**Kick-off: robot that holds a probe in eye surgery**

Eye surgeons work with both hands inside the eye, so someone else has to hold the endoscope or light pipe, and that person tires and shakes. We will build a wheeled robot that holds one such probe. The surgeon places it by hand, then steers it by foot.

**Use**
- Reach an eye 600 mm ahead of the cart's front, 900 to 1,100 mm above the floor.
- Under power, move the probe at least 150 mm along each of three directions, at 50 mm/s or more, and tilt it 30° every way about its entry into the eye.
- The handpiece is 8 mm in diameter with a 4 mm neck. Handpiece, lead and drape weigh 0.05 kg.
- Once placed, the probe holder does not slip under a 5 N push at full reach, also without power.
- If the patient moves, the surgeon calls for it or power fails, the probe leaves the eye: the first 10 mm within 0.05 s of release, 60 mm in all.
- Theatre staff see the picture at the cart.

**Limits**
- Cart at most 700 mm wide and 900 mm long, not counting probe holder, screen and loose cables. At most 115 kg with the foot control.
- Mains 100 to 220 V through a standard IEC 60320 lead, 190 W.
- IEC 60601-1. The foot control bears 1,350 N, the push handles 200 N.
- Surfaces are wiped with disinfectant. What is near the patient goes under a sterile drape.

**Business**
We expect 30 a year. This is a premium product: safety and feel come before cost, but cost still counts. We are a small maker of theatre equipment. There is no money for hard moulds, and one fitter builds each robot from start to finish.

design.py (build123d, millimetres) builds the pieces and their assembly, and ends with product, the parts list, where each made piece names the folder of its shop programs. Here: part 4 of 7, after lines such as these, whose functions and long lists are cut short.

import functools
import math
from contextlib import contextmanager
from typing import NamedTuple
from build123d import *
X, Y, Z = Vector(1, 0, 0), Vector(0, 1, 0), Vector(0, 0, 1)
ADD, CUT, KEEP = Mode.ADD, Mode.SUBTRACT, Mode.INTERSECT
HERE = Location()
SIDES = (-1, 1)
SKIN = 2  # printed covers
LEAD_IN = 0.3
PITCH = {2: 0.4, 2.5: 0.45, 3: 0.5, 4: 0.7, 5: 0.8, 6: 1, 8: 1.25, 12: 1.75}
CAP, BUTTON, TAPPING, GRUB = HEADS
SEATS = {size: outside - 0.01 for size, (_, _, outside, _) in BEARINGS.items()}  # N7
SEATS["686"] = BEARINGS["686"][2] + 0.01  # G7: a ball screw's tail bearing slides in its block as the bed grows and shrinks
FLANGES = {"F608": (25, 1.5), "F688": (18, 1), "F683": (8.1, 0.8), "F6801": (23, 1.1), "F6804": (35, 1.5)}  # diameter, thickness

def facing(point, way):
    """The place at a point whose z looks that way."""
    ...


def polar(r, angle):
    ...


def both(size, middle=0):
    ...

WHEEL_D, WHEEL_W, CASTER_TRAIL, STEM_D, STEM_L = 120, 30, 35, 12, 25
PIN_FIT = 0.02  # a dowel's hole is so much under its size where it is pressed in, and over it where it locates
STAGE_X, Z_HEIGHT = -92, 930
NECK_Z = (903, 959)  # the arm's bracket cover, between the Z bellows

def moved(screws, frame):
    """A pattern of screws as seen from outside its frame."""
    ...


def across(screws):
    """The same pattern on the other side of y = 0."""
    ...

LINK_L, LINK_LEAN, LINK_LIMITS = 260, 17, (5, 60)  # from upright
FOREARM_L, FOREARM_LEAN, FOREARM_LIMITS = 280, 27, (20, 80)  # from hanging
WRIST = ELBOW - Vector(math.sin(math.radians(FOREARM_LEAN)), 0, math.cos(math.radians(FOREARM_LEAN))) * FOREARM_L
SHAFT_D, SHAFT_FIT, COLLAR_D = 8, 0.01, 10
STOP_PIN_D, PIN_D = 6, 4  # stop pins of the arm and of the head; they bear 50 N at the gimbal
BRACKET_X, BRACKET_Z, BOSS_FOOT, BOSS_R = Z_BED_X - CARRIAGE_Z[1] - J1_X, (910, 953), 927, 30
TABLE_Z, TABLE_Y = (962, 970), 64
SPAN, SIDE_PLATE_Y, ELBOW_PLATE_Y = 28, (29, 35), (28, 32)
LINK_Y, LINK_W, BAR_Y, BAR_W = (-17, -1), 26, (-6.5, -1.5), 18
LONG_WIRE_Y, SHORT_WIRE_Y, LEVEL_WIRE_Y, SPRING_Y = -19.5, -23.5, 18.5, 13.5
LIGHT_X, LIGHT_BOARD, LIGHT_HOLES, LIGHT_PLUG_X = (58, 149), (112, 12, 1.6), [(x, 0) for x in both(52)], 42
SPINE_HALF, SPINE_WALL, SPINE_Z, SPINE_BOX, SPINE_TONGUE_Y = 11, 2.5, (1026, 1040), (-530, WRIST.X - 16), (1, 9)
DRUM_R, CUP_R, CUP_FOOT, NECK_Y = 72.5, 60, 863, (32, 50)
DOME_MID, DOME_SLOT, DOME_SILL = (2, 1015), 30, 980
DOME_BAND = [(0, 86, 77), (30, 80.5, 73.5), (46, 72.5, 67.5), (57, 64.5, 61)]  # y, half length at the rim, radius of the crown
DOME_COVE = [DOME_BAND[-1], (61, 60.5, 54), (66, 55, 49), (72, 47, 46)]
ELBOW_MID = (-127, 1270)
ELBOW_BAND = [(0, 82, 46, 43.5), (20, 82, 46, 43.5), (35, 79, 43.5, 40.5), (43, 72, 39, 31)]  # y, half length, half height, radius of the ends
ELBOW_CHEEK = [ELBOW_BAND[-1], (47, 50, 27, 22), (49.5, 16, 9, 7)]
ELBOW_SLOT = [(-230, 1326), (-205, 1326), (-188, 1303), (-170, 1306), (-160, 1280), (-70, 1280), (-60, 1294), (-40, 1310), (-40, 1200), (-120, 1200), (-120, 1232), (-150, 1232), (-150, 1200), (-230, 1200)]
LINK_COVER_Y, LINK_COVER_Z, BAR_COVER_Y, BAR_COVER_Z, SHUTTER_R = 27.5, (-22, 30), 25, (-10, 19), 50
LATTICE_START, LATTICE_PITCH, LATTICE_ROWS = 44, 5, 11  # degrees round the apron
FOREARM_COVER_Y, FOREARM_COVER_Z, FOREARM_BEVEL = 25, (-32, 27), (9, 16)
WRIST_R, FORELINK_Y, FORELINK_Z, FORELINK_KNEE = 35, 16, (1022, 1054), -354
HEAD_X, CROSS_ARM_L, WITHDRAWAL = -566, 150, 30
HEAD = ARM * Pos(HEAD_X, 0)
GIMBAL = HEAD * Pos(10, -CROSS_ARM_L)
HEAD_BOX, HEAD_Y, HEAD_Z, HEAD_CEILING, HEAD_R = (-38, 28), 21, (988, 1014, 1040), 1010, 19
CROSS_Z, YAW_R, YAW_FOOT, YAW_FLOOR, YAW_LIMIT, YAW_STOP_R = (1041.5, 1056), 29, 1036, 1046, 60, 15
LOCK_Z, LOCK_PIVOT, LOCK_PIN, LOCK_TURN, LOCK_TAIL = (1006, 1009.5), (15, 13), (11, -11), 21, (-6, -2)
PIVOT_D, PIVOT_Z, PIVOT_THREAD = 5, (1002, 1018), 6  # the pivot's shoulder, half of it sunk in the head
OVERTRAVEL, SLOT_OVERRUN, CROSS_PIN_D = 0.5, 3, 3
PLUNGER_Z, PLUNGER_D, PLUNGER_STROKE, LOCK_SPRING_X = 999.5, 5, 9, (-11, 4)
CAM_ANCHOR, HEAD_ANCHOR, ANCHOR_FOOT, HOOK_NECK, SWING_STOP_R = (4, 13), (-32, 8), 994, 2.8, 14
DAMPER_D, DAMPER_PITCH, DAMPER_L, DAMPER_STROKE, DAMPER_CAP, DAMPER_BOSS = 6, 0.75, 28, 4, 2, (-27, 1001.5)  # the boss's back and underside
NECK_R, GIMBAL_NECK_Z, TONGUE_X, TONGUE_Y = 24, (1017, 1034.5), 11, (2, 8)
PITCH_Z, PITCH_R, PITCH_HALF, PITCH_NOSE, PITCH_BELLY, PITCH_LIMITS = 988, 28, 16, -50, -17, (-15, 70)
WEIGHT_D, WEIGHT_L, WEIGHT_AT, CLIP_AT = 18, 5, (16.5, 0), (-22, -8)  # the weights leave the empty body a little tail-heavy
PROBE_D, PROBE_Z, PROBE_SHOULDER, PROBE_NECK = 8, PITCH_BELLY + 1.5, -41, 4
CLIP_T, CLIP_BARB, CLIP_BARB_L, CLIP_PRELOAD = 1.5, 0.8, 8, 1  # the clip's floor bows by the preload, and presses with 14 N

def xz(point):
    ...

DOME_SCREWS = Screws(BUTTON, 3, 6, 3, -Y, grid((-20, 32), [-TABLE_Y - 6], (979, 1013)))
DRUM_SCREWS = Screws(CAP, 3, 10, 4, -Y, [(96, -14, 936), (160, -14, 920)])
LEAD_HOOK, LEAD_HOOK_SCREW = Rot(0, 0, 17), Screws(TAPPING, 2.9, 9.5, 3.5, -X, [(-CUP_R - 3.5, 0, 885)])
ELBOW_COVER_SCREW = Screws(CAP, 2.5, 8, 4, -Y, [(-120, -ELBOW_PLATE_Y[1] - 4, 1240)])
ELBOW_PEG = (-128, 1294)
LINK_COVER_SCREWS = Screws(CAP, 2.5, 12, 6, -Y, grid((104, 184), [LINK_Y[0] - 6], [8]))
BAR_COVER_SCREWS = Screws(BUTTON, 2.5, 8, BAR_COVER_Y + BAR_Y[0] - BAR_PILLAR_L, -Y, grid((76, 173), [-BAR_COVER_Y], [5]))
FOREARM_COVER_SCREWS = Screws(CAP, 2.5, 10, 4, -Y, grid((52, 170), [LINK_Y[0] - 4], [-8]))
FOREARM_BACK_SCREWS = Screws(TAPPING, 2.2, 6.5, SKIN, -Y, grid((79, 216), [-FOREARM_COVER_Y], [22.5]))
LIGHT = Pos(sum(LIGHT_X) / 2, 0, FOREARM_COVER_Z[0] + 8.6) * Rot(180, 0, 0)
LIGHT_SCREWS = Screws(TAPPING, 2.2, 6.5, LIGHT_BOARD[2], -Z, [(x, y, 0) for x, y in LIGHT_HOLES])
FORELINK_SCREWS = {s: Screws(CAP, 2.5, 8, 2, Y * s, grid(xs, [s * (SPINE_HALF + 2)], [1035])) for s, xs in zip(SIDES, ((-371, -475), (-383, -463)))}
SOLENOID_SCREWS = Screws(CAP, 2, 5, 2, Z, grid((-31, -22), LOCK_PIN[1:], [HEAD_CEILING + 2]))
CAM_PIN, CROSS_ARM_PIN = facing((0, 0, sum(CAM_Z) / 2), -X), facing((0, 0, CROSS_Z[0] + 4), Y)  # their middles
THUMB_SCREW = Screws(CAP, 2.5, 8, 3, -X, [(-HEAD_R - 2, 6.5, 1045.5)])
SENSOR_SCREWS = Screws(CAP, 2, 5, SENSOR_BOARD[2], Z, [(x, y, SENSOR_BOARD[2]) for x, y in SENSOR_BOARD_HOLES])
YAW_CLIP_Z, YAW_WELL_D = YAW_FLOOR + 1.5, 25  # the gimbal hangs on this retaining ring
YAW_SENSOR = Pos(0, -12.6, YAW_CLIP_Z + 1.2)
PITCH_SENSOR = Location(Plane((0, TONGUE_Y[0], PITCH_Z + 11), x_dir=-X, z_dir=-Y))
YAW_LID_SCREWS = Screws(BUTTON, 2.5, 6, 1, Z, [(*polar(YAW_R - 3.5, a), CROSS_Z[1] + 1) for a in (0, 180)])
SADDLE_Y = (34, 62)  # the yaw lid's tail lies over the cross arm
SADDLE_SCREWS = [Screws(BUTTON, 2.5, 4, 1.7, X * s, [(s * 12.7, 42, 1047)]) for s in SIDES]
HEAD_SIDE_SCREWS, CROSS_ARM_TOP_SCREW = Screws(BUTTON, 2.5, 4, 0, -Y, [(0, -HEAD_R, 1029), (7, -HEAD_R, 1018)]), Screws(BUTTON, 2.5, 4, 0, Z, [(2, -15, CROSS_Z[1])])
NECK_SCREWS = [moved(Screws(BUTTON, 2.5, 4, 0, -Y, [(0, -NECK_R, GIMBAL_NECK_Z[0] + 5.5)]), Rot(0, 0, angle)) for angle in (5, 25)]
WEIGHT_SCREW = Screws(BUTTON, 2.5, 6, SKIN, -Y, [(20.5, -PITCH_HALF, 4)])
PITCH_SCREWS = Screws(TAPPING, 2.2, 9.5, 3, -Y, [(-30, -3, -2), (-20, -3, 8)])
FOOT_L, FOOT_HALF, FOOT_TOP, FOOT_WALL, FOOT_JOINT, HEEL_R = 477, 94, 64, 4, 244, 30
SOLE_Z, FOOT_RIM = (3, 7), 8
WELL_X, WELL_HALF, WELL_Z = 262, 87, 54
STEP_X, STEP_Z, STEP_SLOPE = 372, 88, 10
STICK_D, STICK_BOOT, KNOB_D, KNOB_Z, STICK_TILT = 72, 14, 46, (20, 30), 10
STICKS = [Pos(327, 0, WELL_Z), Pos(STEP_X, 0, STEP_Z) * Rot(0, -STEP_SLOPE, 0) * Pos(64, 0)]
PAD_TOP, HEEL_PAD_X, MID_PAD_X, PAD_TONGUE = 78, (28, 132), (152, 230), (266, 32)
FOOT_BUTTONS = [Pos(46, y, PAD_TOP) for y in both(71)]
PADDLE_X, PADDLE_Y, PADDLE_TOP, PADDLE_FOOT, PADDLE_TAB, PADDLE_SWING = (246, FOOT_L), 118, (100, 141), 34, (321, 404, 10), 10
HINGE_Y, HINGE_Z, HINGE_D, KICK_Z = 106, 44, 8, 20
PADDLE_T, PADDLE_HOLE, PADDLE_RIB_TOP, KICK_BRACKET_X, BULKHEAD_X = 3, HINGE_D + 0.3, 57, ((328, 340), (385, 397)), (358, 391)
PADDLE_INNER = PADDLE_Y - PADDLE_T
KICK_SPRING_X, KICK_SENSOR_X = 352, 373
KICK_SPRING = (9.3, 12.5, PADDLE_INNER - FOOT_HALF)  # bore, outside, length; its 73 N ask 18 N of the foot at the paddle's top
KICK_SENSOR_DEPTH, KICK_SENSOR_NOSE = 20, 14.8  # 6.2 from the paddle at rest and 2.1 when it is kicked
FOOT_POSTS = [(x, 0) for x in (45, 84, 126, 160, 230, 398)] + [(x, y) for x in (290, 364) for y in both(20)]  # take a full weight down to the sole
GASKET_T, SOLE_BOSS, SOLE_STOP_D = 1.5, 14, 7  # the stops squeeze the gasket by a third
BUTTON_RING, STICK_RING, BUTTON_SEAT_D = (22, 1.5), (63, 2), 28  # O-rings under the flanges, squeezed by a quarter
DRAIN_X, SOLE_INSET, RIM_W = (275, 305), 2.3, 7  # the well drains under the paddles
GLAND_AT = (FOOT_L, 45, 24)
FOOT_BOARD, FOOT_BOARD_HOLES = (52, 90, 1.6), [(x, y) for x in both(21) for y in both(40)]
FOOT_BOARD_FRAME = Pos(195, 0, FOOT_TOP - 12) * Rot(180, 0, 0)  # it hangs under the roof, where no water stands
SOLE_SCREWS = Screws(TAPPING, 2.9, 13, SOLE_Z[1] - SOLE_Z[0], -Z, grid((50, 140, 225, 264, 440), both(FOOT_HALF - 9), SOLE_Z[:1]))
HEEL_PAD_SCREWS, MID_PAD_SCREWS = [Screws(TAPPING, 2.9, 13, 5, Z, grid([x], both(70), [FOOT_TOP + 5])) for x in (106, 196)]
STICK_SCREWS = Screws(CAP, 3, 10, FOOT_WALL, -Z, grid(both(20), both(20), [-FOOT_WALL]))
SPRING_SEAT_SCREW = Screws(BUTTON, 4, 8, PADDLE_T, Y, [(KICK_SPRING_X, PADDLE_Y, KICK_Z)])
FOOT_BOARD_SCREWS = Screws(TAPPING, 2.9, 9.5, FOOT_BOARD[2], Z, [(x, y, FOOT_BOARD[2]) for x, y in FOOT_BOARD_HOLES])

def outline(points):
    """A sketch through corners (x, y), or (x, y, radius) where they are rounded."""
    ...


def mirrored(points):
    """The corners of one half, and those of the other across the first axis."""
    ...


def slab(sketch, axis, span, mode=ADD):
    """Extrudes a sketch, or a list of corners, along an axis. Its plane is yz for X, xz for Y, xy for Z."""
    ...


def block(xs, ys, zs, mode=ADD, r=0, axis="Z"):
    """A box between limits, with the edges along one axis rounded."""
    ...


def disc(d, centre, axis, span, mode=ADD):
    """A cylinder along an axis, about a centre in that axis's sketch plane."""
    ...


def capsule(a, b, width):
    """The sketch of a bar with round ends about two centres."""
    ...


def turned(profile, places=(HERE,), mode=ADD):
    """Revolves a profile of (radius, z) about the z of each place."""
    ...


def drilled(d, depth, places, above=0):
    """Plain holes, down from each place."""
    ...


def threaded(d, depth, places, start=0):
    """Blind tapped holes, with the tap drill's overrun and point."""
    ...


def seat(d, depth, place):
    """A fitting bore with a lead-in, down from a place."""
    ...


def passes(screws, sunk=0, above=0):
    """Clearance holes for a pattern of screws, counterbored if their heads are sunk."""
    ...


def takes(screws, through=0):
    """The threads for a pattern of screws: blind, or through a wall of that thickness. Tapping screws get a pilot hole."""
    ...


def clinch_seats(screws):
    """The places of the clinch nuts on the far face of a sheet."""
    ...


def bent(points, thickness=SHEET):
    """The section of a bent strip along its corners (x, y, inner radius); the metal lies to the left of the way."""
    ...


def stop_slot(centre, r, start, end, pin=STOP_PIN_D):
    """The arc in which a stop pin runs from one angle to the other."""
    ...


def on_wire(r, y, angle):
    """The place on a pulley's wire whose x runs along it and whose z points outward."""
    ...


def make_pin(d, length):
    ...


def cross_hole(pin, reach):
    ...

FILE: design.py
def make_lock_pivot():
    r, (foot, top) = PIVOT_D / 2 - SHAFT_FIT, PIVOT_Z
    with BuildPart() as pivot:
        turned([(0, foot - 3.5), (4.5, foot - 3.5), (4.5, foot), (r, foot), (r, top), (2, top), (2, top + PIVOT_THREAD), (0, top + PIVOT_THREAD)])
        with BuildSketch(Plane.XY.offset(foot - 3.5)):
            RegularPolygon(1.25, 6, major_radius=False)
        extrude(amount=2.5, mode=CUT)
    return pivot.part


def make_damper():
    with BuildPart() as damper:
        turned([(0, -DAMPER_L), (DAMPER_D / 2, -DAMPER_L), (DAMPER_D / 2, 0), (1.03, 0), (1.03, -8 - DAMPER_STROKE), (0, -8 - DAMPER_STROKE)])
        block(both(0.4), both(DAMPER_D), (-DAMPER_L, 1 - DAMPER_L), CUT)
    return damper.part


def make_damper_rod():
    with BuildPart() as rod:
        turned([(0, -8), (1, -8), (1, DAMPER_STROKE), (2.5, DAMPER_STROKE), (2.5, DAMPER_STROKE + DAMPER_CAP), (0, DAMPER_STROKE + DAMPER_CAP)])
    return rod.part


def make_release_tab():
    """Pushed across, it shuts the lock again, which the solenoid then holds."""
    top = LOCK_Z[1] + 2
    with BuildPart() as tab:
        slab([(31, 982, 1), (54, 984, 1.5), (54, 988, 1.5), (41, 993, 12), (38, top, 1.5), (31, top, 1)], "Y", (-9, 1))
        block((31, 36), (LOCK_TAIL[0] - 0.1, LOCK_TAIL[1] + 0.1), (LOCK_Z[0] - 0.1, LOCK_Z[1] + 0.1), CUT)
    return tab.part


def make_solenoid():
    with BuildPart() as frame:
        block((-35, -11), both(6, LOCK_PIN[1]), (PLUNGER_Z - 6, HEAD_CEILING), r=2.6)
        disc(PLUNGER_D + 0.06, (LOCK_PIN[1], PLUNGER_Z), "X", (-28, -11), CUT)
        drilled(2, 6, SOLENOID_SCREWS.seats)
    return frame.part


def make_plunger():
    r = PLUNGER_D / 2
    with BuildPart() as plunger:
        turned([(0, -28), (r, -28), (r, 4), (1.6, 4), (1.6, 4.65), (r, 4.65), (r, LOCK_PIN[0] + 3), (0, LOCK_PIN[0] + 3)], [facing((0, LOCK_PIN[1], PLUNGER_Z), X)])
        disc(2 - PIN_FIT, LOCK_PIN, "Z", both(3, PLUNGER_Z), CUT)
    return plunger.part


def make_clip(groove, outside, thickness):
    """A retaining ring, open toward +x."""
    with BuildPart() as clip:
        disc(outside, (0, 0), "Z", (0, thickness))
        disc(groove, (0, 0), "Z", (0, thickness), CUT)
        block((0, outside), both(0.43 * groove), (0, thickness), CUT)
    return clip.part


def make_hook_pin(length):
    r, neck = PIN_D / 2, HOOK_NECK / 2
    with BuildPart() as pin:
        turned([(0, 0), (r, 0), (r, 1), (neck, 1), (neck, 3), (r, 3), (r, length - LEAD_IN), (r - LEAD_IN, length), (0, length)])
    return pin.part

def make_cross_arm():
    """Hollow from below, so that it swings quickly."""
    foot, top = CROSS_Z
    x, y = (HEAD.inverse() * GIMBAL).position.X, -CROSS_ARM_L
    at_yaw = Pos(x, y)
    with BuildPart() as arm:
        slab([(-HEAD_R + 1, HEAD_R, 9.5), (HEAD_R - 1, HEAD_R, HEAD_R - 1.5), (HEAD_R - 1, -20, 30), (x + 11, -70, 60), (x + 11, y), (x - 11, y), (x - 11, -70, 60), (-HEAD_R + 1, -20, 30)], "Z", CROSS_Z)
        disc(2 * YAW_R, (x, y), "Z", (YAW_FOOT, top))
        fillet(arm.edges().filter_by(Axis.Z).filter_by(lambda e: abs(abs(e.center().X - x) - 11) < 0.01 and e.center().Y < -100), 6)
        with BuildSketch(Plane((x, y, top))) as room:
            Circle(YAW_R - 2)
            with Locations(*[p[:2] for p in YAW_LID_SCREWS.points]):
                Circle(3.5, mode=CUT)
            fillet(room.vertices().filter_by(lambda v: abs(v.Y) > 1), 3.3)
        extrude(amount=YAW_SENSOR.position.Z - top, mode=CUT)
        turned([(YAW_STOP_R + 3.5, YAW_FOOT), (YAW_R - 2, YAW_FOOT), (YAW_R - 2, YAW_FLOOR - 1), (YAW_STOP_R + 3.5, YAW_FLOOR - 1)], [at_yaw], CUT)
        slab([(-16, -HEAD_R - 1, 4.5), (16, -HEAD_R - 1, 4.5), (x + 9, -70, 60), (x + 9, y + YAW_R + 2, 4.5), (x - 9, y + YAW_R + 2, 4.5), (x - 9, -70, 62)], "Z", (foot, top - 2.5), CUT)
        disc(YAW_WELL_D, (x, y), "Z", (YAW_FLOOR, top), CUT)
        drilled(SHAFT_D, 8.5, [facing((0, 0, foot), -Z)])
        seat(SEATS["F688"], YAW_FLOOR - YAW_FOOT, at_yaw * Pos(0, 0, YAW_FLOOR))
        slab([(25, 6), (6.5, 6, 2.2), (6.5, -10, 8), (x - 2.5, -40, 20), (x - 2.5, y + 18, 2.2), (x + 2.5, y + 18, 2.2), (x + 2.5, -40, 20), (14, -14, 4), (25, -12)], "Z", (YAW_FOOT, foot + 9), CUT)  # the cable's groove
        slab(stop_slot((x, y), YAW_STOP_R, 180 - YAW_LIMIT, 180 + YAW_LIMIT, PIN_D), "Z", (YAW_FOOT, YAW_FOOT + 4.5), CUT)
        drilled(PIN_D - PIN_FIT, 8, [facing((-SWING_STOP_R, 0, foot), -Z)])
        cross_hole(CROSS_ARM_PIN, HEAD_R + 2)
        drilled(CROSS_PIN_D + 1, 0, [CROSS_ARM_PIN * Pos(0, 0, 10)], 10)
        takes(THUMB_SCREW)
        takes(CROSS_ARM_TOP_SCREW)
        for screws in SADDLE_SCREWS:
            takes(moved(screws, at_yaw), 2)
        takes(moved(SENSOR_SCREWS, at_yaw * YAW_SENSOR))
        takes(moved(YAW_LID_SCREWS, at_yaw))
    return arm.part


def make_thumb_pad():
    """Pushed round, it brings the cross arm home against its spring."""
    r, foot, top = HEAD_R + 0.5, HEAD_Z[1] + 2, CROSS_Z[0] + 8.5
    with BuildPart() as pad:
        turned([(r, foot), (r + 12, foot, 4), (r + 10, CROSS_Z[0] - 2, 10), (r + 4, top, 2), (r - 1.5, top), (r - 1.5, CROSS_Z[0]), (r, CROSS_Z[0])])
        slab([(-21, foot, 3), (21, foot, 3), (17, CROSS_Z[0] - 6, 20), (10, top), (-10, top), (-17, CROSS_Z[0] - 6, 20)], "X", (-2 * r, -14), KEEP)
        block((1 - HEAD_R, 0), both(30), (CROSS_Z[0] - 0.3, CROSS_Z[1]), CUT)
        passes(THUMB_SCREW, sunk=12)
    return pad.part


def make_yaw_lid():
    with BuildPart() as lid:
        top = CROSS_Z[1]
        turned([(0, top), (YAW_R, top), (YAW_R, top + 1.5, 1), (YAW_R - 3, top + 2.5), (0, top + 2.5)])
        half, (start, end) = SADDLE_SCREWS[1].points[0][0], SADDLE_Y
        slab([(-half, top), (half, top), (half, top + 2.2, 2), (-half, top + 2.2, 2)], "Y", (YAW_R - 8, end))
        for screws, s in zip(SADDLE_SCREWS, SIDES):
            slab([(start, top), (start, YAW_FOOT - 3, 2), (start + 12, YAW_FOOT - 3, 3), (start + 18, CROSS_Z[0], 4), (end, CROSS_Z[0]), (end, top)], "X", (s * half, s * (half - screws.grip)))
            passes(screws)
        slab([(2 - YAW_R, top), (2 - YAW_R, top + 1.5), (-YAW_R - 2.5, top + 1.5, 1.4), (-YAW_R - 2.5, top - 12, 3), (-YAW_R - 0.2, top - 16), (-YAW_R - 0.2, top)], "X", both(5))  # a finger lifts the lid by this tab
        passes(YAW_LID_SCREWS, sunk=3)
    return lid.part


def make_yaw_shaft():
    r, seat_r, foot, top = (SHAFT_D - SHAFT_FIT) / 2, SHAFT_D / 2 + 0.015, GIMBAL_NECK_Z[1] - 10, YAW_CLIP_Z + 4
    slot = [(r, YAW_CLIP_Z - 0.05), (3, YAW_CLIP_Z - 0.05), (3, YAW_CLIP_Z + 0.7), (r, YAW_CLIP_Z + 0.7)]  # DIN 6799, 6
    with BuildPart() as shaft:
        turned([(1.75, foot), (r - LEAD_IN, foot), (seat_r, foot + LEAD_IN), (seat_r, GIMBAL_NECK_Z[1] - 1), (COLLAR_D / 2, GIMBAL_NECK_Z[1] - 1), (COLLAR_D / 2, YAW_FOOT - 1), (r, YAW_FOOT - 1), *slot, (r, top - LEAD_IN), (r - LEAD_IN, top), (1.75, top)])
    return shaft.part


def make_gimbal_neck():
    foot, top = GIMBAL_NECK_Z
    with BuildPart() as neck:
        disc(2 * NECK_R, (0, 0), "Z", GIMBAL_NECK_Z)
        disc(2 * NECK_R - 3, (0, 0), "Z", (top - 1, top), CUT)
        with BuildSketch(Plane.XY.offset(top)) as cup:
            Circle(NECK_R - 2)
            add(capsule((0, 0), (-NECK_R, 0), 13), mode=CUT)
            fillet(cup.vertices().filter_by(lambda v: v.X < -YAW_STOP_R), 2.5)
        extrude(amount=foot + 3 - top, mode=CUT)
        slab([(-TONGUE_X, foot), (-TONGUE_X, PITCH_Z + 4), (-5, PITCH_Z - 7, 5), (5, PITCH_Z - 7, 5), (TONGUE_X, PITCH_Z + 4), (TONGUE_X, foot)], "Y", TONGUE_Y)
        drilled(SHAFT_D, 9, [Pos(0, 0, top - 1)])
        disc(3.5, (0, 0), "Z", GIMBAL_NECK_Z, CUT)
        drilled(PIN_D - PIN_FIT, 11, [Pos(-YAW_STOP_R, 0, top - 1)])
        disc(SEATS["F683"], (0, PITCH_Z), "Y", TONGUE_Y, CUT)
        takes(moved(SENSOR_SCREWS, PITCH_SENSOR), 6)
        for screws in NECK_SCREWS:
            takes(screws, 2.1)
    return neck.part


def make_neck_tab():
    """Shows where the probe points under the drape."""
    with BuildPart() as tab:
        block((-NECK_R - 3, 2 - NECK_R), both(4), (GIMBAL_NECK_Z[0] + 1, GIMBAL_NECK_Z[1] - 1), r=1.2)
        disc(2 * NECK_R + 0.1, (0, 0), "Z", GIMBAL_NECK_Z, CUT)
    return tab.part


def make_magnet(bore, nose, outside):
    with BuildPart() as magnet:
        turned([(bore / 2, 0), (nose / 2, 0), (nose / 2, 0.5), (outside / 2, 0.5), (outside / 2, 3), (bore / 2, 3)])
    return magnet.part


def pitch_section(inset):
    """The side view of the pitch body: a round back, a sloping brow and a short nose."""
    r, belly, nose = PITCH_R - inset, PITCH_BELLY + inset, PITCH_NOSE + 1.4 * inset
    with BuildSketch() as section:
        with BuildLine():
            back = CenterArc((0, 0), r, start := math.degrees(math.asin(belly / r)), 118 - start)
            brow = TangentArc(back @ 1, (nose, belly + 9 - 1.6 * inset), tangent=back % 1)
            Polyline(brow @ 1, (nose + 6, belly), back @ 0)
        make_face()
    return section.sketch


def make_pitch_half(side):
    sweep_ends = [[(x * math.cos(a) - z * math.sin(a), x * math.sin(a) + z * math.cos(a)) for x, z in ((s * TONGUE_X, 0), (s * TONGUE_X, 45))] for s, a in zip(SIDES, [math.radians(-v) for v in PITCH_LIMITS])]
    (a, b), (c, d) = sweep_ends
    with BuildPart() as half:
        loft([Pos(0, side * y) * (Plane.XZ * pitch_section(inset)) for y, inset in ((0, 0), (PITCH_HALF - 4, 0), (PITCH_HALF - 1.2, 1.2), (PITCH_HALF, 4))], ruled=True)
        slab(pitch_section(SKIN), "Y", (0, side * (PITCH_HALF - SKIN)), CUT)
        for x in (12, 20):
            block(both(2.5, x), (0, side * 12), (PITCH_BELLY - 3, PITCH_BELLY + 1), r=1, axis="Y")  # guides for the probe's lead
        disc(PROBE_D + 2 * SKIN, (0, PROBE_Z), "X", (PROBE_SHOULDER - 3, 14))
        block(both(60), (0, -side * 20), both(40), CUT)
        for bore, start in ((PROBE_D, PROBE_SHOULDER), (PROBE_NECK, -60)):  # the probe's handpiece and its neck lie here
            disc(bore, (0, PROBE_Z), "X", (start, 60), CUT)
            block((start, 60), both(bore / 2 - 0.1), (PITCH_BELLY - 6, PROBE_Z), CUT)
        slab([a, b, (30, 45), d, c], "Y", (-3, TONGUE_Y[1] + 0.5), CUT)
        disc(8, (0, 0), "Y", (side * (PITCH_HALF - 1), TONGUE_Y[1] + FLANGES["F683"][1] + 1 if side > 0 else -6))
        disc(3.1, (0, 0), "Y", (-12.5, 14.5), CUT)
        disc(WEIGHT_D + 2.4, WEIGHT_AT, "Y", (side * (PITCH_HALF - 1.8), side * 10))
        disc(WEIGHT_D + 0.2, WEIGHT_AT, "Y", both(PITCH_HALF - SKIN), CUT)
        for x, _, z in PITCH_SCREWS.points:
            disc(7, (x, z), "Y", (0, side * (PITCH_HALF - 1)))
        passes(PITCH_SCREWS, sunk=14) if side < 0 else takes(PITCH_SCREWS)
        passes(WEIGHT_SCREW if side < 0 else across(WEIGHT_SCREW))
        x, z = CLIP_AT
        block(both(CLIP_BARB_L / 2 + 2, x), (side * (PITCH_HALF - 3.5), side * (PITCH_HALF - 1)), (z - 2, z + 5))
        block(both(CLIP_BARB_L / 2 + 0.2, x), (side * (PITCH_HALF - 1.2), side * PITCH_HALF), (z, z + 3.2), CUT)
    return half.part


WEIGHT_HOLE = Vector(WEIGHT_SCREW.points[0][0] - WEIGHT_AT[0], 0, WEIGHT_SCREW.points[0][2] - WEIGHT_AT[1])


def make_balance_weight():
    with BuildPart() as weight:
        add(make_pin(WEIGHT_D, WEIGHT_L))
        disc(WEIGHT_SCREW.d, (WEIGHT_HOLE.length, 0), "Z", (0, WEIGHT_L), CUT)
    return weight.part


def make_probe_clip():
    """Its barbs hook over the drape into the body's windows, and the rib on its sprung floor presses the probe into the groove."""
    x, z = CLIP_AT
    inner, foot = PITCH_HALF, PITCH_BELLY - 5.5
    with BuildPart() as clip:
        block(both(12, x), both(inner + CLIP_T), (foot, foot + CLIP_T), r=1)
        block(both(10, x), both(2.5), (foot, PROBE_Z - PROBE_D / 2 + CLIP_PRELOAD), r=1)
        for s in SIDES:
            slab([(x - 12, foot), (x + 12, foot), (x + 13, z + 8, 11), (x - 13, z + 8, 11)], "Y", (s * inner, s * (inner + CLIP_T)))
            slab([(s * inner, z), (s * (inner - CLIP_BARB), z), (s * (inner - CLIP_BARB), z + 0.8), (s * inner, z + 3)], "X", both(CLIP_BARB_L / 2, x))
            turned([(0, -0.5), (7.5, -0.5), (7.5, 0), (5, 1.8, 8), (0, 1.8)], [facing((x, s * (inner + CLIP_T), z), Y * s)])  # a finger lifts the cheek off by this boss
    return clip.part


# ---- Arm covers ----
def drum_body(inset):
    low, high = NECK_Z[0] + inset, NECK_Z[1] - inset
    back = BRACKET_X - 2
    with BuildPart() as drum:
        turned([(0, CUP_FOOT + inset), (CUP_R - inset, CUP_FOOT + inset, 9 - inset), (CUP_R - inset, low), (DRUM_R - inset, low, 6 - inset), (DRUM_R - inset, high), (0, high)])
        slab(mirrored([(40, NECK_Y[0] - inset), (140, NECK_Y[0] - inset, 80), (back - 22, NECK_Y[1] - inset, 20), (back + inset, NECK_Y[1] - inset)]), "Z", (low, high))
    return drum.part


def make_drum_cover(side):
    with BuildPart() as cover:
        add(drum_body(0))
        add(drum_body(2.5), mode=CUT)
        disc(2 * BOSS_R + 2, (0, 0), "Z", (BRACKET_Z[1], NECK_Z[1]), CUT)
        screws = DRUM_SCREWS if side < 0 else across(DRUM_SCREWS)
        for x, y, z in screws.points:
            disc(10, (x, z), "Y", (side * 10, side * NECK_Y[1]))
        add(drum_body(0), mode=KEEP)
        passes(screws, sunk=40)
        if side < 0:
            hook = moved(LEAD_HOOK_SCREW, LEAD_HOOK)
            turned([(0, -hook.grip), (4, -hook.grip), (4, -hook.grip - 9), (0, -hook.grip - 9)], hook.seats)
            takes(hook)
            block((BRACKET_X - 13, BRACKET_X + 5), (-60, -40), both(4.5, Z_HEIGHT), CUT, r=4, axis="Y")  # the arm's cable
        block(both(300), (0, -side * 100), (800, 1000), CUT)
    return cover.part


def make_lead_hook():
    x = -CUP_R
    with BuildPart() as hook:
        slab([(x, 892, 2), (x - 14, 892, 6), (x - 14, 878, 5), (x - 8, 872, 5), (x - 8, 856, 3), (x - 14, 856, 1), (x - 14, 862), (x - 17, 862), (x - 17, 850, 4), (x - 1, 850, 5), (x - 1, 878), (x, 878)], "Y", both(6))
        passes(LEAD_HOOK_SCREW, sunk=12)
    return hook.part


def banded(section, band, cheek):
    """Lofts a band across y = 0, and beyond a crease a cheek on each side. Each row gives y and the sizes of a section."""
    with BuildPart() as body:
        loft([section(-y, *sizes) for y, *sizes in band[:0:-1]] + [section(*row) for row in band])
        for s in SIDES:
            loft([section(s * y, *sizes) for y, *sizes in cheek])
    return body.part


@functools.cache
def dome_body(inset):
    """A band that arches over the turret, and on each side a cove down to a flat cheek."""
    def section(y, rim, crown):
        steep = (y / DOME_COVE[-1][0]) ** 2
        y, rim, crown = y - math.copysign(inset * steep, y), rim - inset * (1 - 0.5 * steep), crown - inset * (1 - 0.5 * steep)
        with BuildSketch(mode=Mode.PRIVATE) as arch:
            with BuildLine():
                top = CenterArc(DOME_MID, crown, 0, 180)
                TangentArc(top @ 0, (rim, TABLE_Z[0] - inset), tangent=(0, -1))
                TangentArc(top @ 1, (-rim, TABLE_Z[0] - inset), tangent=(0, -1))
                Line((rim, TABLE_Z[0] - inset), (-rim, TABLE_Z[0] - inset))
            make_face()
        return Pos(0, y) * (Plane.XZ * arch.sketch)

    return banded(section, DOME_BAND, DOME_COVE)


def make_dome_cover(side):
    screws = DOME_SCREWS if side < 0 else across(DOME_SCREWS)
    with BuildPart() as cover:
        add(dome_body(0))
        add(dome_body(2.5), mode=CUT)
        slab([(-100, DOME_SILL), (0, DOME_SILL), (28, 1050), (28, 1100), (-100, 1100)], "Y", both(DOME_SLOT), CUT)
        for x, y, z in screws.points:
            disc(9, (x, z), "Y", (side * (TABLE_Y + 3), side * (DOME_COVE[-1][0] - 1)))
        passes(screws, sunk=5)
        block(both(100), (0, -side * 100), (900, 1100), CUT)
    return cover.part


def make_link_cover():
    rear, front = LINK_COVER_Z
    with BuildPart() as cover:
        slab([(-LINK_COVER_Y, front), (-LINK_COVER_Y, rear, 8), (LINK_COVER_Y, rear, 8), (LINK_COVER_Y, front)], "X", (48, LINK_L - 8))
        slab([(SKIN - LINK_COVER_Y, front), (SKIN - LINK_COVER_Y, rear + SKIN, 6), (LINK_COVER_Y - SKIN, rear + SKIN, 6), (LINK_COVER_Y - SKIN, front)], "X", (48, LINK_L), CUT)
        slab([(LINK_L - 28, front), (LINK_L - 28, 21), (LINK_L, -10), (LINK_L, front)], "Y", both(LINK_COVER_Y), CUT)
        for x, y, z in LINK_COVER_SCREWS.points:
            disc(8, (x, z), "Y", (1 - LINK_COVER_Y, LINK_Y[0]))
        passes(LINK_COVER_SCREWS, sunk=6)
    return cover.part


def make_bar_cover():
    """Nests in the link cover. Its latticed apron closes the turret's slot as the arm rises."""
    rear, front = BAR_COVER_Z
    start = math.degrees(math.asin((front - SKIN) / SHUTTER_R))
    with BuildPart() as cover:
        slab([(-BAR_COVER_Y, rear), (-BAR_COVER_Y, front, 5), (BAR_COVER_Y, front, 5), (BAR_COVER_Y, rear)], "X", (SHUTTER_R - 6, LINK_L - 20))
        slab([(SKIN - BAR_COVER_Y, rear), (SKIN - BAR_COVER_Y, front - SKIN, 3), (BAR_COVER_Y - SKIN, front - SKIN, 3), (BAR_COVER_Y - SKIN, rear)], "X", (0, LINK_L), CUT)
        with BuildPart(mode=Mode.PRIVATE) as apron:
            disc(2 * SHUTTER_R, (0, 0), "Y", both(BAR_COVER_Y + 2.5))
            disc(2 * (SHUTTER_R - 2.5), (0, 0), "Y", both(BAR_COVER_Y + 2.5), CUT)
            slab([(0, 0), polar(90, start + 1), polar(90, 60), polar(90, 100)], "Y", both(30), KEEP)
            disc(2, polar(SHUTTER_R, start + 6), "Y", both(30), CUT)  # the seam under the cover's front
            for row in range(LATTICE_ROWS):
                for y in range(-21 + 7 * (row % 2), 22, 14):
                    diamond = outline([(5.5, 0), (0, 3.3), (-5.5, 0), (0, -3.3)])
                    extrude(on_wire(SHUTTER_R, y, LATTICE_START + LATTICE_PITCH * row) * Rot(0, 0, 90) * diamond, amount=1.2, both=True, mode=CUT)
        add(apron.part)
        for x, y, z in BAR_COVER_SCREWS.points:
            disc(7, (x, z), "Y", (y + 1, y + BAR_COVER_SCREWS.grip))
        passes(BAR_COVER_SCREWS)
    return cover.part


@functools.cache
def elbow_body(inset):
    """An oval band, and a domed cheek on each side."""
    def section(y, *sizes):
        steep = (abs(y) / ELBOW_CHEEK[-1][0]) ** 3
        length, height, r = [size - inset * (1 - 0.3 * steep) for size in sizes]
        reach = length - r
        flank = (reach ** 2 + height ** 2 - r ** 2) / (2 * (height - r))
        turn = math.degrees(math.atan2(flank - height, reach))
        with BuildSketch(mode=Mode.PRIVATE) as oval:
            with BuildLine():
                for s, angle in ((1, 0), (-1, 180)):
                    CenterArc((s * reach, 0), r, angle - turn, 2 * turn)
                    CenterArc((0, s * (height - flank)), flank, angle + turn, 180 - 2 * turn)
            make_face()
        return Pos(ELBOW_MID[0], y - math.copysign(inset * steep, y), ELBOW_MID[1]) * (Plane.XZ * oval.sketch)

    return banded(section, ELBOW_BAND, ELBOW_CHEEK)


def make_elbow_cover(side):
    screw = ELBOW_COVER_SCREW if side < 0 else across(ELBOW_COVER_SCREW)
    with BuildPart() as cover:
        add(elbow_body(0))
        add(elbow_body(SKIN), mode=CUT)
        slab(ELBOW_SLOT, "Y", both(SPAN + 0.2), CUT)
        with BuildPart(mode=Mode.PRIVATE) as bosses:
            for at in (screw.points[0][::2], ELBOW_PEG):
                disc(9, at, "Y", (side * ELBOW_PLATE_Y[1], side * 60))
            add(elbow_body(SKIN / 2), mode=KEEP)
        add(bosses.part)
        disc(4.2, ELBOW_PEG, "Y", (side * (ELBOW_PLATE_Y[0] + 0.5), side * ELBOW_PLATE_Y[1]))
        passes(screw, sunk=20)
        block((-250, 0), (0, -side * 100), (1200, 1350), CUT)
    return cover.part


def forearm_section(inset):
    (front, rear), (across_by, deep_by), half = FOREARM_COVER_Z, FOREARM_BEVEL, FOREARM_COVER_Y - inset
    side = [(half - across_by + 0.4 * inset, front + inset, 6 - inset), (half, front + deep_by + 0.3 * inset, 12 - inset), (half, rear)]
    return [(-y, *rest) for y, *rest in reversed(side)] + side


def make_forearm_cover():
    front, rear = FOREARM_COVER_Z
    with BuildPart() as cover:
        slab(forearm_section(0), "X", (0, FOREARM_L - 20))
        slab(forearm_section(SKIN), "X", (0, FOREARM_L), CUT)
        slab([(0, front + 4), (30, front + 4, 12), (30, rear), (0, rear)], "Y", both(30), CUT)
        with BuildPart(mode=Mode.PRIVATE) as crown:
            half = FOREARM_COVER_Y - FOREARM_BEVEL[0]
            disc(-2 * front, (0, 0), "Y", both(half - 2))
            disc(-2 * (front + SKIN), (0, 0), "Y", both(half), CUT)
            slab([(0, 0), (0, -50), polar(50, 232)], "Y", both(half), KEEP)
        add(crown.part)
        with BuildPart(mode=Mode.PRIVATE) as lips:  # it flares where it meets the wrist
            half = FOREARM_COVER_Y
            turned([(WRIST_R, half - 1), (WRIST_R + 17, half - 1), (WRIST_R + 17, half), (WRIST_R + 7, half + 2.5, 8), (WRIST_R, half + 2.5)], [facing(X * FOREARM_L, Y * s) for s in SIDES])
            block((0, FOREARM_L - 20), both(30), (front + FOREARM_BEVEL[1] + 3, rear), KEEP)
        add(lips.part)
        with BuildPart(mode=Mode.PRIVATE) as brim:
            loft([Plane.YZ.offset(FOREARM_L - back) * outline(forearm_section(inset)) for back, inset in ((51, 0.5), (40, -2.5), (20, -2.5))], ruled=True)
            slab(forearm_section(1), "X", (0, FOREARM_L), CUT)
            block((0, FOREARM_L), both(30), (2 * front, front + FOREARM_BEVEL[1] + 3), KEEP)
        add(brim.part)
        disc(2 * WRIST_R + 1, (FOREARM_L, 0), "Y", both(30), CUT)
        slab([(FOREARM_L - 36, front - 3), (FOREARM_L - 26, 0), (FOREARM_L, 0), (FOREARM_L, front - 3)], "Y", both(30), CUT)
        slab(capsule((LIGHT_X[0] + 2.5, 0), (LIGHT_X[1] - 2.5, 0), 5.2), "Z", (front, front + SKIN), CUT)
        for x, y, z in FOREARM_COVER_SCREWS.points:
            disc(8.5, (x, z), "Y", (1 - FOREARM_COVER_Y, LINK_Y[0]))
        passes(FOREARM_COVER_SCREWS, sunk=6)
        lights = moved(LIGHT_SCREWS, LIGHT)
        for x, y, z in lights.points:
            disc(5.5, (x, y), "Z", (front + 1, z - LIGHT_BOARD[2]))
        drilled(1.8, LIGHT_SCREWS.length + 0.6, lights.seats, -LIGHT_BOARD[2])
        passes(FOREARM_BACK_SCREWS)
        passes(across(FOREARM_BACK_SCREWS))
    return cover.part


def make_forearm_back():
    rear, half = FOREARM_COVER_Z[1], FOREARM_COVER_Y - SKIN
    with BuildPart() as back:
        block((32, FOREARM_L - 28), both(half - 0.15), (rear - SKIN, rear))
        for x, _, z in FOREARM_BACK_SCREWS.points:
            for s in SIDES:
                block(both(3.5, x), (s * half, s * (half - 8)), (z - 3, rear - 1))
        takes(FOREARM_BACK_SCREWS)
        takes(across(FOREARM_BACK_SCREWS))
    return back.part


def make_light_lens():
    front = FOREARM_COVER_Z[0]
    with BuildPart() as lens:
        slab(capsule((LIGHT_X[0] + 2.5, 0), (LIGHT_X[1] - 2.5, 0), 5), "Z", (front, front + SKIN))
    return lens.part


@functools.cache
def forelink_body(inset):
    """A square beam that swells into the wrist's drum."""
    x, z = xz(WRIST)
    nose, low, high, r = HEAD_X + HEAD_R + 7 - inset, FORELINK_Z[0] + inset, FORELINK_Z[1] - inset, WRIST_R - inset
    narrow, wide = FORELINK_Y - inset, FOREARM_COVER_Y - inset
    with BuildSketch() as side:
        with BuildLine():
            drum = CenterArc((x, z), r, 90, -215)
            run_in = (drum @ 1) + (drum % 1) * ((low - (drum @ 1).Y) / (drum % 1).Y)
            FilletPolyline(drum @ 1, run_in, (nose, low), radius=12 + inset)
            Line((nose, low), (nose, high))
            FilletPolyline((nose, high), (x - 55, high), (x - 12, z + r), drum @ 0, radius=120)
        make_face()
    with BuildPart() as body:
        slab(side.sketch, "Y", both(wide))
        slab(mirrored([(nose, narrow), (FORELINK_KNEE - 12, narrow, 80 + inset), (x - 30, wide, 60 - inset), (x + 2 * r, wide)]), "Z", both(2 * r, z), KEEP)
        fillet(body.edges().filter_by(lambda e: e.center().X > nose + 1 and abs((e % 0.5).Y) < 0.9 and abs((e % 0.5).Z) < 0.9999), 5 - inset)
    return body.part


def make_forelink_cover(side):
    screws = FORELINK_SCREWS[side]
    with BuildPart() as cover:
        add(forelink_body(0))
        add(forelink_body(SKIN), mode=CUT)
        x, z = xz(WRIST)
        slab([(x, z), *[(x + polar(50, a)[0], z + polar(50, a)[1]) for a in (-28, 20, 65, 107)]], "Y", (LINK_Y[0] - 1, LEVEL_WIRE_Y + 2), CUT)
        block((HEAD_X, HEAD_X + HEAD_BOX[1] + 0.2), both(30), (1000, HEAD_Z[2] + 0.3), CUT)
        slab(Pos(HEAD_X, 0) * Rot(0, 0, WITHDRAWAL) * outline([(0, 0), (HEAD_R + 0.5, 0), (HEAD_R + 0.5, -45), (0, -45)]), "Z", (HEAD_Z[2], 1060), CUT)  # the cross arm swings here
        block((-600, -200), (0, -side * 50), (950, 1100), CUT)
        for at, y, height in screws.points:
            disc(8, (at, height), "Y", (side * (FORELINK_Y - 1), side * SPINE_HALF))
        passes(screws, sunk=20)
    return cover.part


# ---- Foot controller ----
def foot_plan(inset):
    return outline(mirrored([(inset, FOOT_HALF - inset, HEEL_R - inset), (FOOT_L - inset, FOOT_HALF - inset, max(6 - inset, 1))]))


def foot_rim(outer, inner):
    return foot_plan(outer) - foot_plan(inner)


def foot_body(inset):
    rise = (FOOT_L - STEP_X) * math.tan(math.radians(STEP_SLOPE))
    drop = inset / math.cos(math.radians(STEP_SLOPE)) - inset * math.tan(math.radians(STEP_SLOPE))
    with BuildPart() as body:
        slab([(0, FOOT_RIM), (0, FOOT_TOP - inset), (STEP_X + inset, FOOT_TOP - inset), (STEP_X + inset, STEP_Z - drop), (FOOT_L + inset, STEP_Z + rise - drop), (FOOT_L + inset, FOOT_RIM)], "Y", both(FOOT_HALF))
        slab(foot_plan(inset), "Z", (0, 150), KEEP)
        block((WELL_X - inset, STEP_X + inset), both(WELL_HALF + inset), (WELL_Z - inset, FOOT_TOP), CUT)
    return body.part


def foot_shell(xs):
    """The hollow housing between two stations, with its posts and bosses for the sole."""
    with BuildPart() as shell:
        add(foot_body(0))
        add(foot_body(FOOT_WALL), mode=CUT)
        slab(foot_rim(0, SKIN), "Z", (SOLE_Z[0], FOOT_RIM))  # the skirt hides the sole
        slab(foot_rim(SKIN, RIM_W), "Z", (FOOT_RIM, FOOT_RIM + SKIN))
        for x, y, _ in SOLE_SCREWS.points:
            block(both(SOLE_BOSS / 2, x), both(SOLE_BOSS / 2, y), (FOOT_RIM, 24), r=2)
            disc(SOLE_STOP_D, (x, y), "Z", (SOLE_Z[1], FOOT_RIM))
        with BuildPart(mode=Mode.PRIVATE) as posts:
            for at in FOOT_POSTS:
                disc(12, at, "Z", (FOOT_RIM, PADDLE_TOP[1]))
            add(foot_body(FOOT_WALL / 2), mode=KEEP)
            for at in FOOT_POSTS:
                disc(12, at, "Z", (SOLE_Z[1], FOOT_RIM))
        add(posts.part)
        takes(SOLE_SCREWS)
        block(xs, both(120), (0, 150), KEEP)
    return shell.part


def ring_groove(ring, places):
    bore, cord = ring
    turned([(bore / 2 - 0.15 * cord, 0), (bore / 2 + 1.25 * cord, 0), (bore / 2 + 1.25 * cord, -0.75 * cord), (bore / 2 - 0.15 * cord, -0.75 * cord)], places, CUT)


def make_heel_housing():
    with BuildPart() as housing:
        add(foot_shell((0, FOOT_JOINT)))
        for screws in (HEEL_PAD_SCREWS, MID_PAD_SCREWS):
            for x, y, _ in screws.points:
                disc(9, (x, y), "Z", (FOOT_TOP - 12, FOOT_TOP))
            takes(screws)
        for x, y, z in moved(FOOT_BOARD_SCREWS, FOOT_BOARD_FRAME).points:
            disc(7, (x, y), "Z", (z + FOOT_BOARD[2], FOOT_TOP))
        takes(moved(FOOT_BOARD_SCREWS, FOOT_BOARD_FRAME))
        for button in FOOT_BUTTONS:  # the buttons seal on the housing itself, on seats that rise through the pad
            disc(BUTTON_SEAT_D, tuple(button.position)[:2], "Z", (FOOT_TOP, PAD_TOP))
        ring_groove(BUTTON_RING, FOOT_BUTTONS)
        drilled(22.3, 30, FOOT_BUTTONS)
    return housing.part


def make_toe_housing():
    inner, swing = PADDLE_INNER, math.radians(PADDLE_SWING)
    kicked = lambda z: (HINGE_Y + (inner - HINGE_Y) / math.cos(swing) - (HINGE_Z - z) * math.tan(swing), z)  # on the paddle's inner face, at its stop
    with BuildPart() as housing:
        add(foot_shell((FOOT_JOINT, FOOT_L)))
        with BuildPart(mode=Mode.PRIVATE) as bulkheads:  # they take a kick across to the other wall; the cables pass under them
            for x in BULKHEAD_X:
                slab([(y, z) for z, y in mirrored([(PADDLE_TOP[1], FOOT_HALF), (FOOT_RIM, FOOT_HALF), (FOOT_RIM, 72), (32, 52)])], "X", both(FOOT_WALL / 2, x))
            add(foot_body(FOOT_WALL / 2), mode=KEEP)
        add(bulkheads.part)
        for stick in STICKS:
            drilled(41, FOOT_WALL, [stick])
            passes(moved(STICK_SCREWS, stick))
        ring_groove(STICK_RING, STICKS)
        block(DRAIN_X, both(FOOT_HALF), (WELL_Z, WELL_Z + 4), CUT)
        drilled(16.3, FOOT_WALL, [facing(GLAND_AT, X)])
        with BuildPart(mode=Mode.PRIVATE) as flank:
            block((PADDLE_X[0] + 8, PADDLE_X[1] - 8), (FOOT_HALF, inner), (FOOT_TOP - 4, FOOT_TOP))  # the paddle rests on this ledge
            for x, s in zip(PADDLE_X, SIDES):
                block((x - s * (PADDLE_T + 0.3), x - s * 18), (FOOT_HALF - 3, inner - 1.5), both(8, HINGE_Z), r=4, axis="X")
                block(both(2 * PADDLE_T + 0.5, x), (inner - 4.5, inner), both(9, HINGE_Z), CUT)
            for xs in KICK_BRACKET_X:
                slab([(FOOT_HALF, 12), kicked(12), kicked(KICK_Z), (inner - 6, KICK_Z + 4), (inner - 1.5, HINGE_Z - 4), (inner - 1.5, FOOT_TOP - 4), (FOOT_HALF, FOOT_TOP - 4)], "X", xs)
            disc(HINGE_D + 0.4, (HINGE_Y, HINGE_Z), "X", PADDLE_X, CUT)
            turned([(KICK_SPRING[1] / 2 + 0.35, 0), (9, 0), (9, 6), (KICK_SPRING[1] / 2 + 0.35, 6)], [facing((KICK_SPRING_X, FOOT_HALF, KICK_Z), Y)])
        add([flank.part, mirror(flank.part, Plane.XZ, mode=Mode.PRIVATE)])
        drilled(12.3, FOOT_WALL, [facing((KICK_SENSOR_X, s * FOOT_HALF, KICK_Z), Y * s) for s in SIDES])
    return housing.part


def make_sole():
    with BuildPart() as sole:
        slab(foot_plan(SOLE_INSET), "Z", SOLE_Z)
        passes(SOLE_SCREWS)
    return sole.part


def make_foot_gasket():
    """Runs round the rim, and round each screw."""
    span = (SOLE_Z[1], SOLE_Z[1] + GASKET_T)
    with BuildPart() as gasket:
        slab(foot_rim(SOLE_INSET, RIM_W), "Z", span)
        for x, y, _ in SOLE_SCREWS.points:
            block(both(SOLE_BOSS / 2, x), both(SOLE_BOSS / 2, y), span, r=2)
            disc(SOLE_STOP_D + 0.6, (x, y), "Z", span, CUT)
        slab(foot_plan(SOLE_INSET), "Z", span, KEEP)
    return gasket.part


def make_rubber_foot():
    with BuildPart() as foot:
        turned([(0, 0), (14, 0), (15, SOLE_Z[0]), (0, SOLE_Z[0])])
    return foot.part


def pad(corners, dish, screws):
    """A heel rest, ribbed below, with a shallow dish for the heel."""
    with BuildPart() as rest:
        slab(mirrored(corners), "Z", (FOOT_TOP, PAD_TOP))
        fillet(rest.edges().group_by(Axis.Z)[-1], 1.5)
        block(dish, both(28), (PAD_TOP - 1, PAD_TOP), CUT, r=14)
        for y in range(-48, 49, 16):
            block((max(dish[0], corners[0][0]) + 18, screws.points[0][0] + 8), both(5, y), (FOOT_TOP, PAD_TOP - 6), CUT, r=3)
        passes(screws)
        drilled(12, 0, screws.seats, 10)
    return rest.part

def make_heel_pad():
    front, back = HEEL_PAD_X
    with BuildPart() as rest:
        add(pad([(78, 44, 3), (front, 48, 3), (front, FOOT_HALF, 3), (back, FOOT_HALF, 3)], (60, back - 6), HEEL_PAD_SCREWS))
        drilled(BUTTON_SEAT_D + 0.6, PAD_TOP - FOOT_TOP, FOOT_BUTTONS)
    return rest.part


def make_middle_pad():
    (front, back), (tip, half) = MID_PAD_X, PAD_TONGUE
    return pad([(front, FOOT_HALF, 3), (back, FOOT_HALF, 3), (back, half + 4, 6), (tip, half, 8)], (front - 15, back), MID_PAD_SCREWS)


def make_stick_base():
    r = STICK_D / 2
    with BuildPart() as base:
        turned([(0, -34), (20, -34), (20, 0), (r, 0), (r, STICK_BOOT, 6), (11, STICK_BOOT + 1), (7.5, 0), (7.5, -8), (0, -8)])
        drilled(3, STICK_SCREWS.length + 1, STICK_SCREWS.seats)
    return base.part


def make_stick_knob():
    r, (foot, top) = KNOB_D / 2, KNOB_Z
    with BuildPart() as knob:
        turned([(0, 0), (5, 0), (5, foot), (r, foot, 2), (r, top, 4), (0, top)])
        Sphere(7.48)
    return knob.part


def make_button_body():
    with BuildPart() as body:
        turned([(0, -40), (10, -40), (10, -26), (11, -26), (11, 0), (14, 0), (14, 2), (7, 2), (7, -10), (0, -10)])
    return body.part


def make_button_cap():
    with BuildPart() as cap:
        turned([(0, -8), (6.95, -8), (6.95, 4), (14, 4), (14, 9, 3), (0, 10)])
    return cap.part


def make_o_ring(bore, cord):
    with BuildPart() as ring:
        Torus((bore + cord) / 2, cord / 2)
    return ring.part


def make_paddle(side):
    (front, back), (tab_front, tab_back, tab_foot), ear, bend = PADDLE_X, PADDLE_TAB, HINGE_Z + 10, 2 * PADDLE_T
    with BuildPart() as paddle:
        slab(bent([(back, FOOT_HALF + 2), (back, PADDLE_Y, PADDLE_T), (front, PADDLE_Y, PADDLE_T), (front, FOOT_HALF + 2)], PADDLE_T), "Z", (PADDLE_FOOT, ear))
        slab([(front + bend, PADDLE_FOOT), (tab_front, PADDLE_FOOT, 2), (tab_front, tab_foot), (tab_back, tab_foot), (tab_back, PADDLE_FOOT, 2), (back - bend, PADDLE_FOOT), (back - bend, ear + PADDLE_T), (back, ear + PADDLE_T),
              (back, PADDLE_TOP[1], 4), (front, PADDLE_TOP[0], 10), (front, ear + PADDLE_T), (front + bend, ear + PADDLE_T)], "Y", (PADDLE_INNER, PADDLE_Y))
        disc(PADDLE_HOLE, (HINGE_Y, HINGE_Z), "X", PADDLE_X, CUT)
        passes(SPRING_SEAT_SCREW)
        if side < 0:
            mirror(paddle.part, Plane.XZ, mode=Mode.REPLACE)
    return paddle.part


def make_paddle_rib():
    """The two box the paddle's tab round the spring and the sensor."""
    with BuildPart() as rib:
        slab([(PADDLE_INNER, PADDLE_TAB[2]), (PADDLE_INNER, PADDLE_RIB_TOP), (HINGE_Y - 9, PADDLE_RIB_TOP - 3, 6), (HINGE_Y - 9, HINGE_Z - 6, 10), (HINGE_Y - 2, PADDLE_TAB[2], 2)], "X", both(PADDLE_T / 2))
        disc(PADDLE_HOLE, (HINGE_Y, HINGE_Z), "X", both(PADDLE_T), CUT)
    return rib.part


def make_hinge_rod():
    length = PADDLE_X[1] - PADDLE_X[0]
    with BuildPart() as rod:
        disc(HINGE_D, (0, 0), "Z", (0, length))
        threaded(5, 11.6, [Pos(0, 0, length), facing((0, 0, 0), -Z)])
    return rod.part


def make_kick_sensor():
    with BuildPart() as sensor:
        turned([(0, -KICK_SENSOR_DEPTH), (6, -KICK_SENSOR_DEPTH), (6, 0), (8, 0), (8, 3), (6, 3), (6, KICK_SENSOR_NOSE), (0, KICK_SENSOR_NOSE)])
    return sensor.part


def make_gland():
    with BuildPart() as gland:
        turned([(4.2, -10), (8, -10), (8, 0), (10.5, 0), (10.5, 14, 4), (6, 18), (4.2, 18)])
    return gland.part


# ---- Where each copy sits, on which body, and the order of assembly ----
AT, BODY, PIECES, ORDER, JOINS, CABLES = {}, {}, {}, [[]], [], []
JOINTS, STOPS, COUPLES, LOOPS, FOLLOWERS, SPRINGS, SLINGS, DRIVES = [], [], [], [], [], [], [], []
WHITE, DARK, GREY, BLACK = "#e8e7e2 paint", "#303134 paint", "#9a9c9e paint", "#17171a plastic"
STEEL, SHEET_STEEL, STAINLESS, ALU, SHEET_ALU, NYLON = "mild steel S235", "steel DC01", "stainless steel 303", "aluminium 6061-T6", "aluminium 5052-H32", "PA12"


def made(material, finish, *names, **more):
    for name in names:
        PIECES[name] = {"folder": name.lower().replace(" ", "_").replace(".", "_"), "material": material, "finish": finish, **more}


def bought(name, what, finish=None, grams=None, **more):
    PIECES[name] = {"bought": what, **({"finish": finish} if finish else {}), **({"grams": grams} if grams else {}), **more}


def spot(frame, point):
    return [round(v, 3) for v in (frame * Pos(point)).position]


def toward(frame, way):
    return [round(v, 6) for v in (frame * Pos(way)).position - frame.position]


def threads(*patterns):
    """The tapped holes that a bought unit offers to patterns of screws."""
    return [{"male": False, "d": s.d, "pitch": PITCH[s.d], "from": list(Vector(p) - s.way * s.grip), "to": list(Vector(p) - s.way * (s.length + 1))} for s in patterns for p in s.points]


def place(piece, body, frame, places=(HERE,)):
    """Adds copies of a piece to a body, and gives their names."""
    names = []
    for at in places:
        AT.setdefault(piece, []).append(frame * at)
        names.append(f"{piece}-{len(AT[piece])}")
        BODY[names[-1]] = body
    return names


def step(copies, frame, way, travel=80, **more):
    """One step of assembly. way: where the copies come from, or their moves from their place outward."""
    how = {"path": [toward(frame, move) for move in way]} if isinstance(way, list) else {"from": toward(frame, way), "travel": travel} if way else {}
    ORDER[-1].append({"put": copies, **how, **more})
    return copies


def put(piece, body, frame, way=None, places=(HERE,), travel=80, **more):
    return step(place(piece, body, frame, places), frame, way, travel, **more)


def put_unit(parts, frame, way, travel=80):
    """A bought unit of several parts, each (piece, body), goes in as one."""
    return step([place(piece, body, frame)[0] for piece, body in parts], frame, way, travel)


def screw_in(screws, body, frame, **more):
    bought(screws.name, f"{screws.kind} {'' if screws.kind == TAPPING else 'M'}{screws.d:g}x{screws.length:g}", "stainless steel")
    return put(screws.name, body, frame, screws.way, screws.seats, screws.length + 20, **more)


def join(how, first, *others):
    JOINS.extend([first, other, how] for other in others)


def clinch(sheet, frame, *patterns):
    """Presses a sheet's clinch nuts in."""
    for screws in patterns:
        bought(name := f"Clinch nut M{screws.d}", f"CLINCH M{screws.d}")
        join("press", sheet, *put(name, BODY[sheet], frame, -screws.way, clinch_seats(screws), 10))


def bearing_rings(size, frame, point, way, outer_body, inner_body, travel=15):
    """Puts a bearing in, with its face at the point; gives the inner and the outer ring."""
    what = f"flanged ball bearing {size}ZZ" if size in FLANGES else "angular contact ball bearing 719/8, 8 x 19 x 6, of a preloaded pair" if size == "719" else f"BEARING {size}"
    for ring in ("inner", "outer"):
        bought(f"Bearing {size} {ring} ring", what, "stainless steel")
    return put_unit([(f"Bearing {size} inner ring", inner_body), (f"Bearing {size} outer ring", outer_body)], frame * facing(point, -way), -Z, travel)


def bearing(size, frame, point, way, housing, inner_body, travel=15):
    """Presses a bearing into a housing; gives the inner ring."""
    inner, outer = bearing_rings(size, frame, point, way, BODY[housing], inner_body, travel)
    join("press", housing, outer)
    return inner


@contextmanager
def bench(name, frame, way, travel=150):
    """What is built aside, and then goes in as one."""
    ORDER.append([])
    yield
    steps = ORDER.pop()
    ORDER[-1].append({"group": name, "steps": steps})
    step(["@" + name], frame, way, travel)


def joint(name, kind, on, moves, frame, point, axis, span=None, **more):
    JOINTS.append({"name": name, "type": kind, "on": on, "moves": moves, "at": spot(frame, point), "axis": toward(frame, axis), **({"range": list(span)} if span else {}), **more})


def stop(name, value, *between):
    STOPS.append({"joint": name, "at": value, "between": list(between)})


def run(body, frame, *points):
    """Points of a cable on one body; a [point, direction] gives its direction too."""
    return [[body, spot(frame, p[0]), toward(frame, p[1])] if isinstance(p, list) else [body, spot(frame, p)] for p in points]


def cable(d, *runs, finish="black rubber"):
    CABLES.append({"d": d, "finish": finish, "through": [point for part in runs for point in part]})


def copies(name, piece):
    return [at * piece for at in AT[name]]


if __name__ == "__main__":
    made(STEEL, DARK, "Chassis", "Deck")
    made(SHEET_STEEL, "zinc steel", "Tray", "Skirt bracket")
    made(SHEET_STEEL, DARK, "Rear panel")
    made(ALU, "aluminium", "Post", "Tray rail")
    made("ABS V0", WHITE, "Front cover", "Left cover", "Right cover")
    made(NYLON, WHITE, "Front left bumper", "Front right bumper", "Rear left bumper", "Rear right bumper", "Mast cap")
    made(STEEL, WHITE, "Mast", "Mast foot", "Handle")
    made(SHEET_ALU, DARK, "Mast plate")
    made("stainless steel 304", "stainless steel", "Hook plate", "Hook")
    made("FR4", "green", "Stop board")
    STEM = [{"male": True, "d": STEM_D, "pitch": PITCH[STEM_D], "from": [0, 0, 0], "to": [0, 0, STEM_L]}]
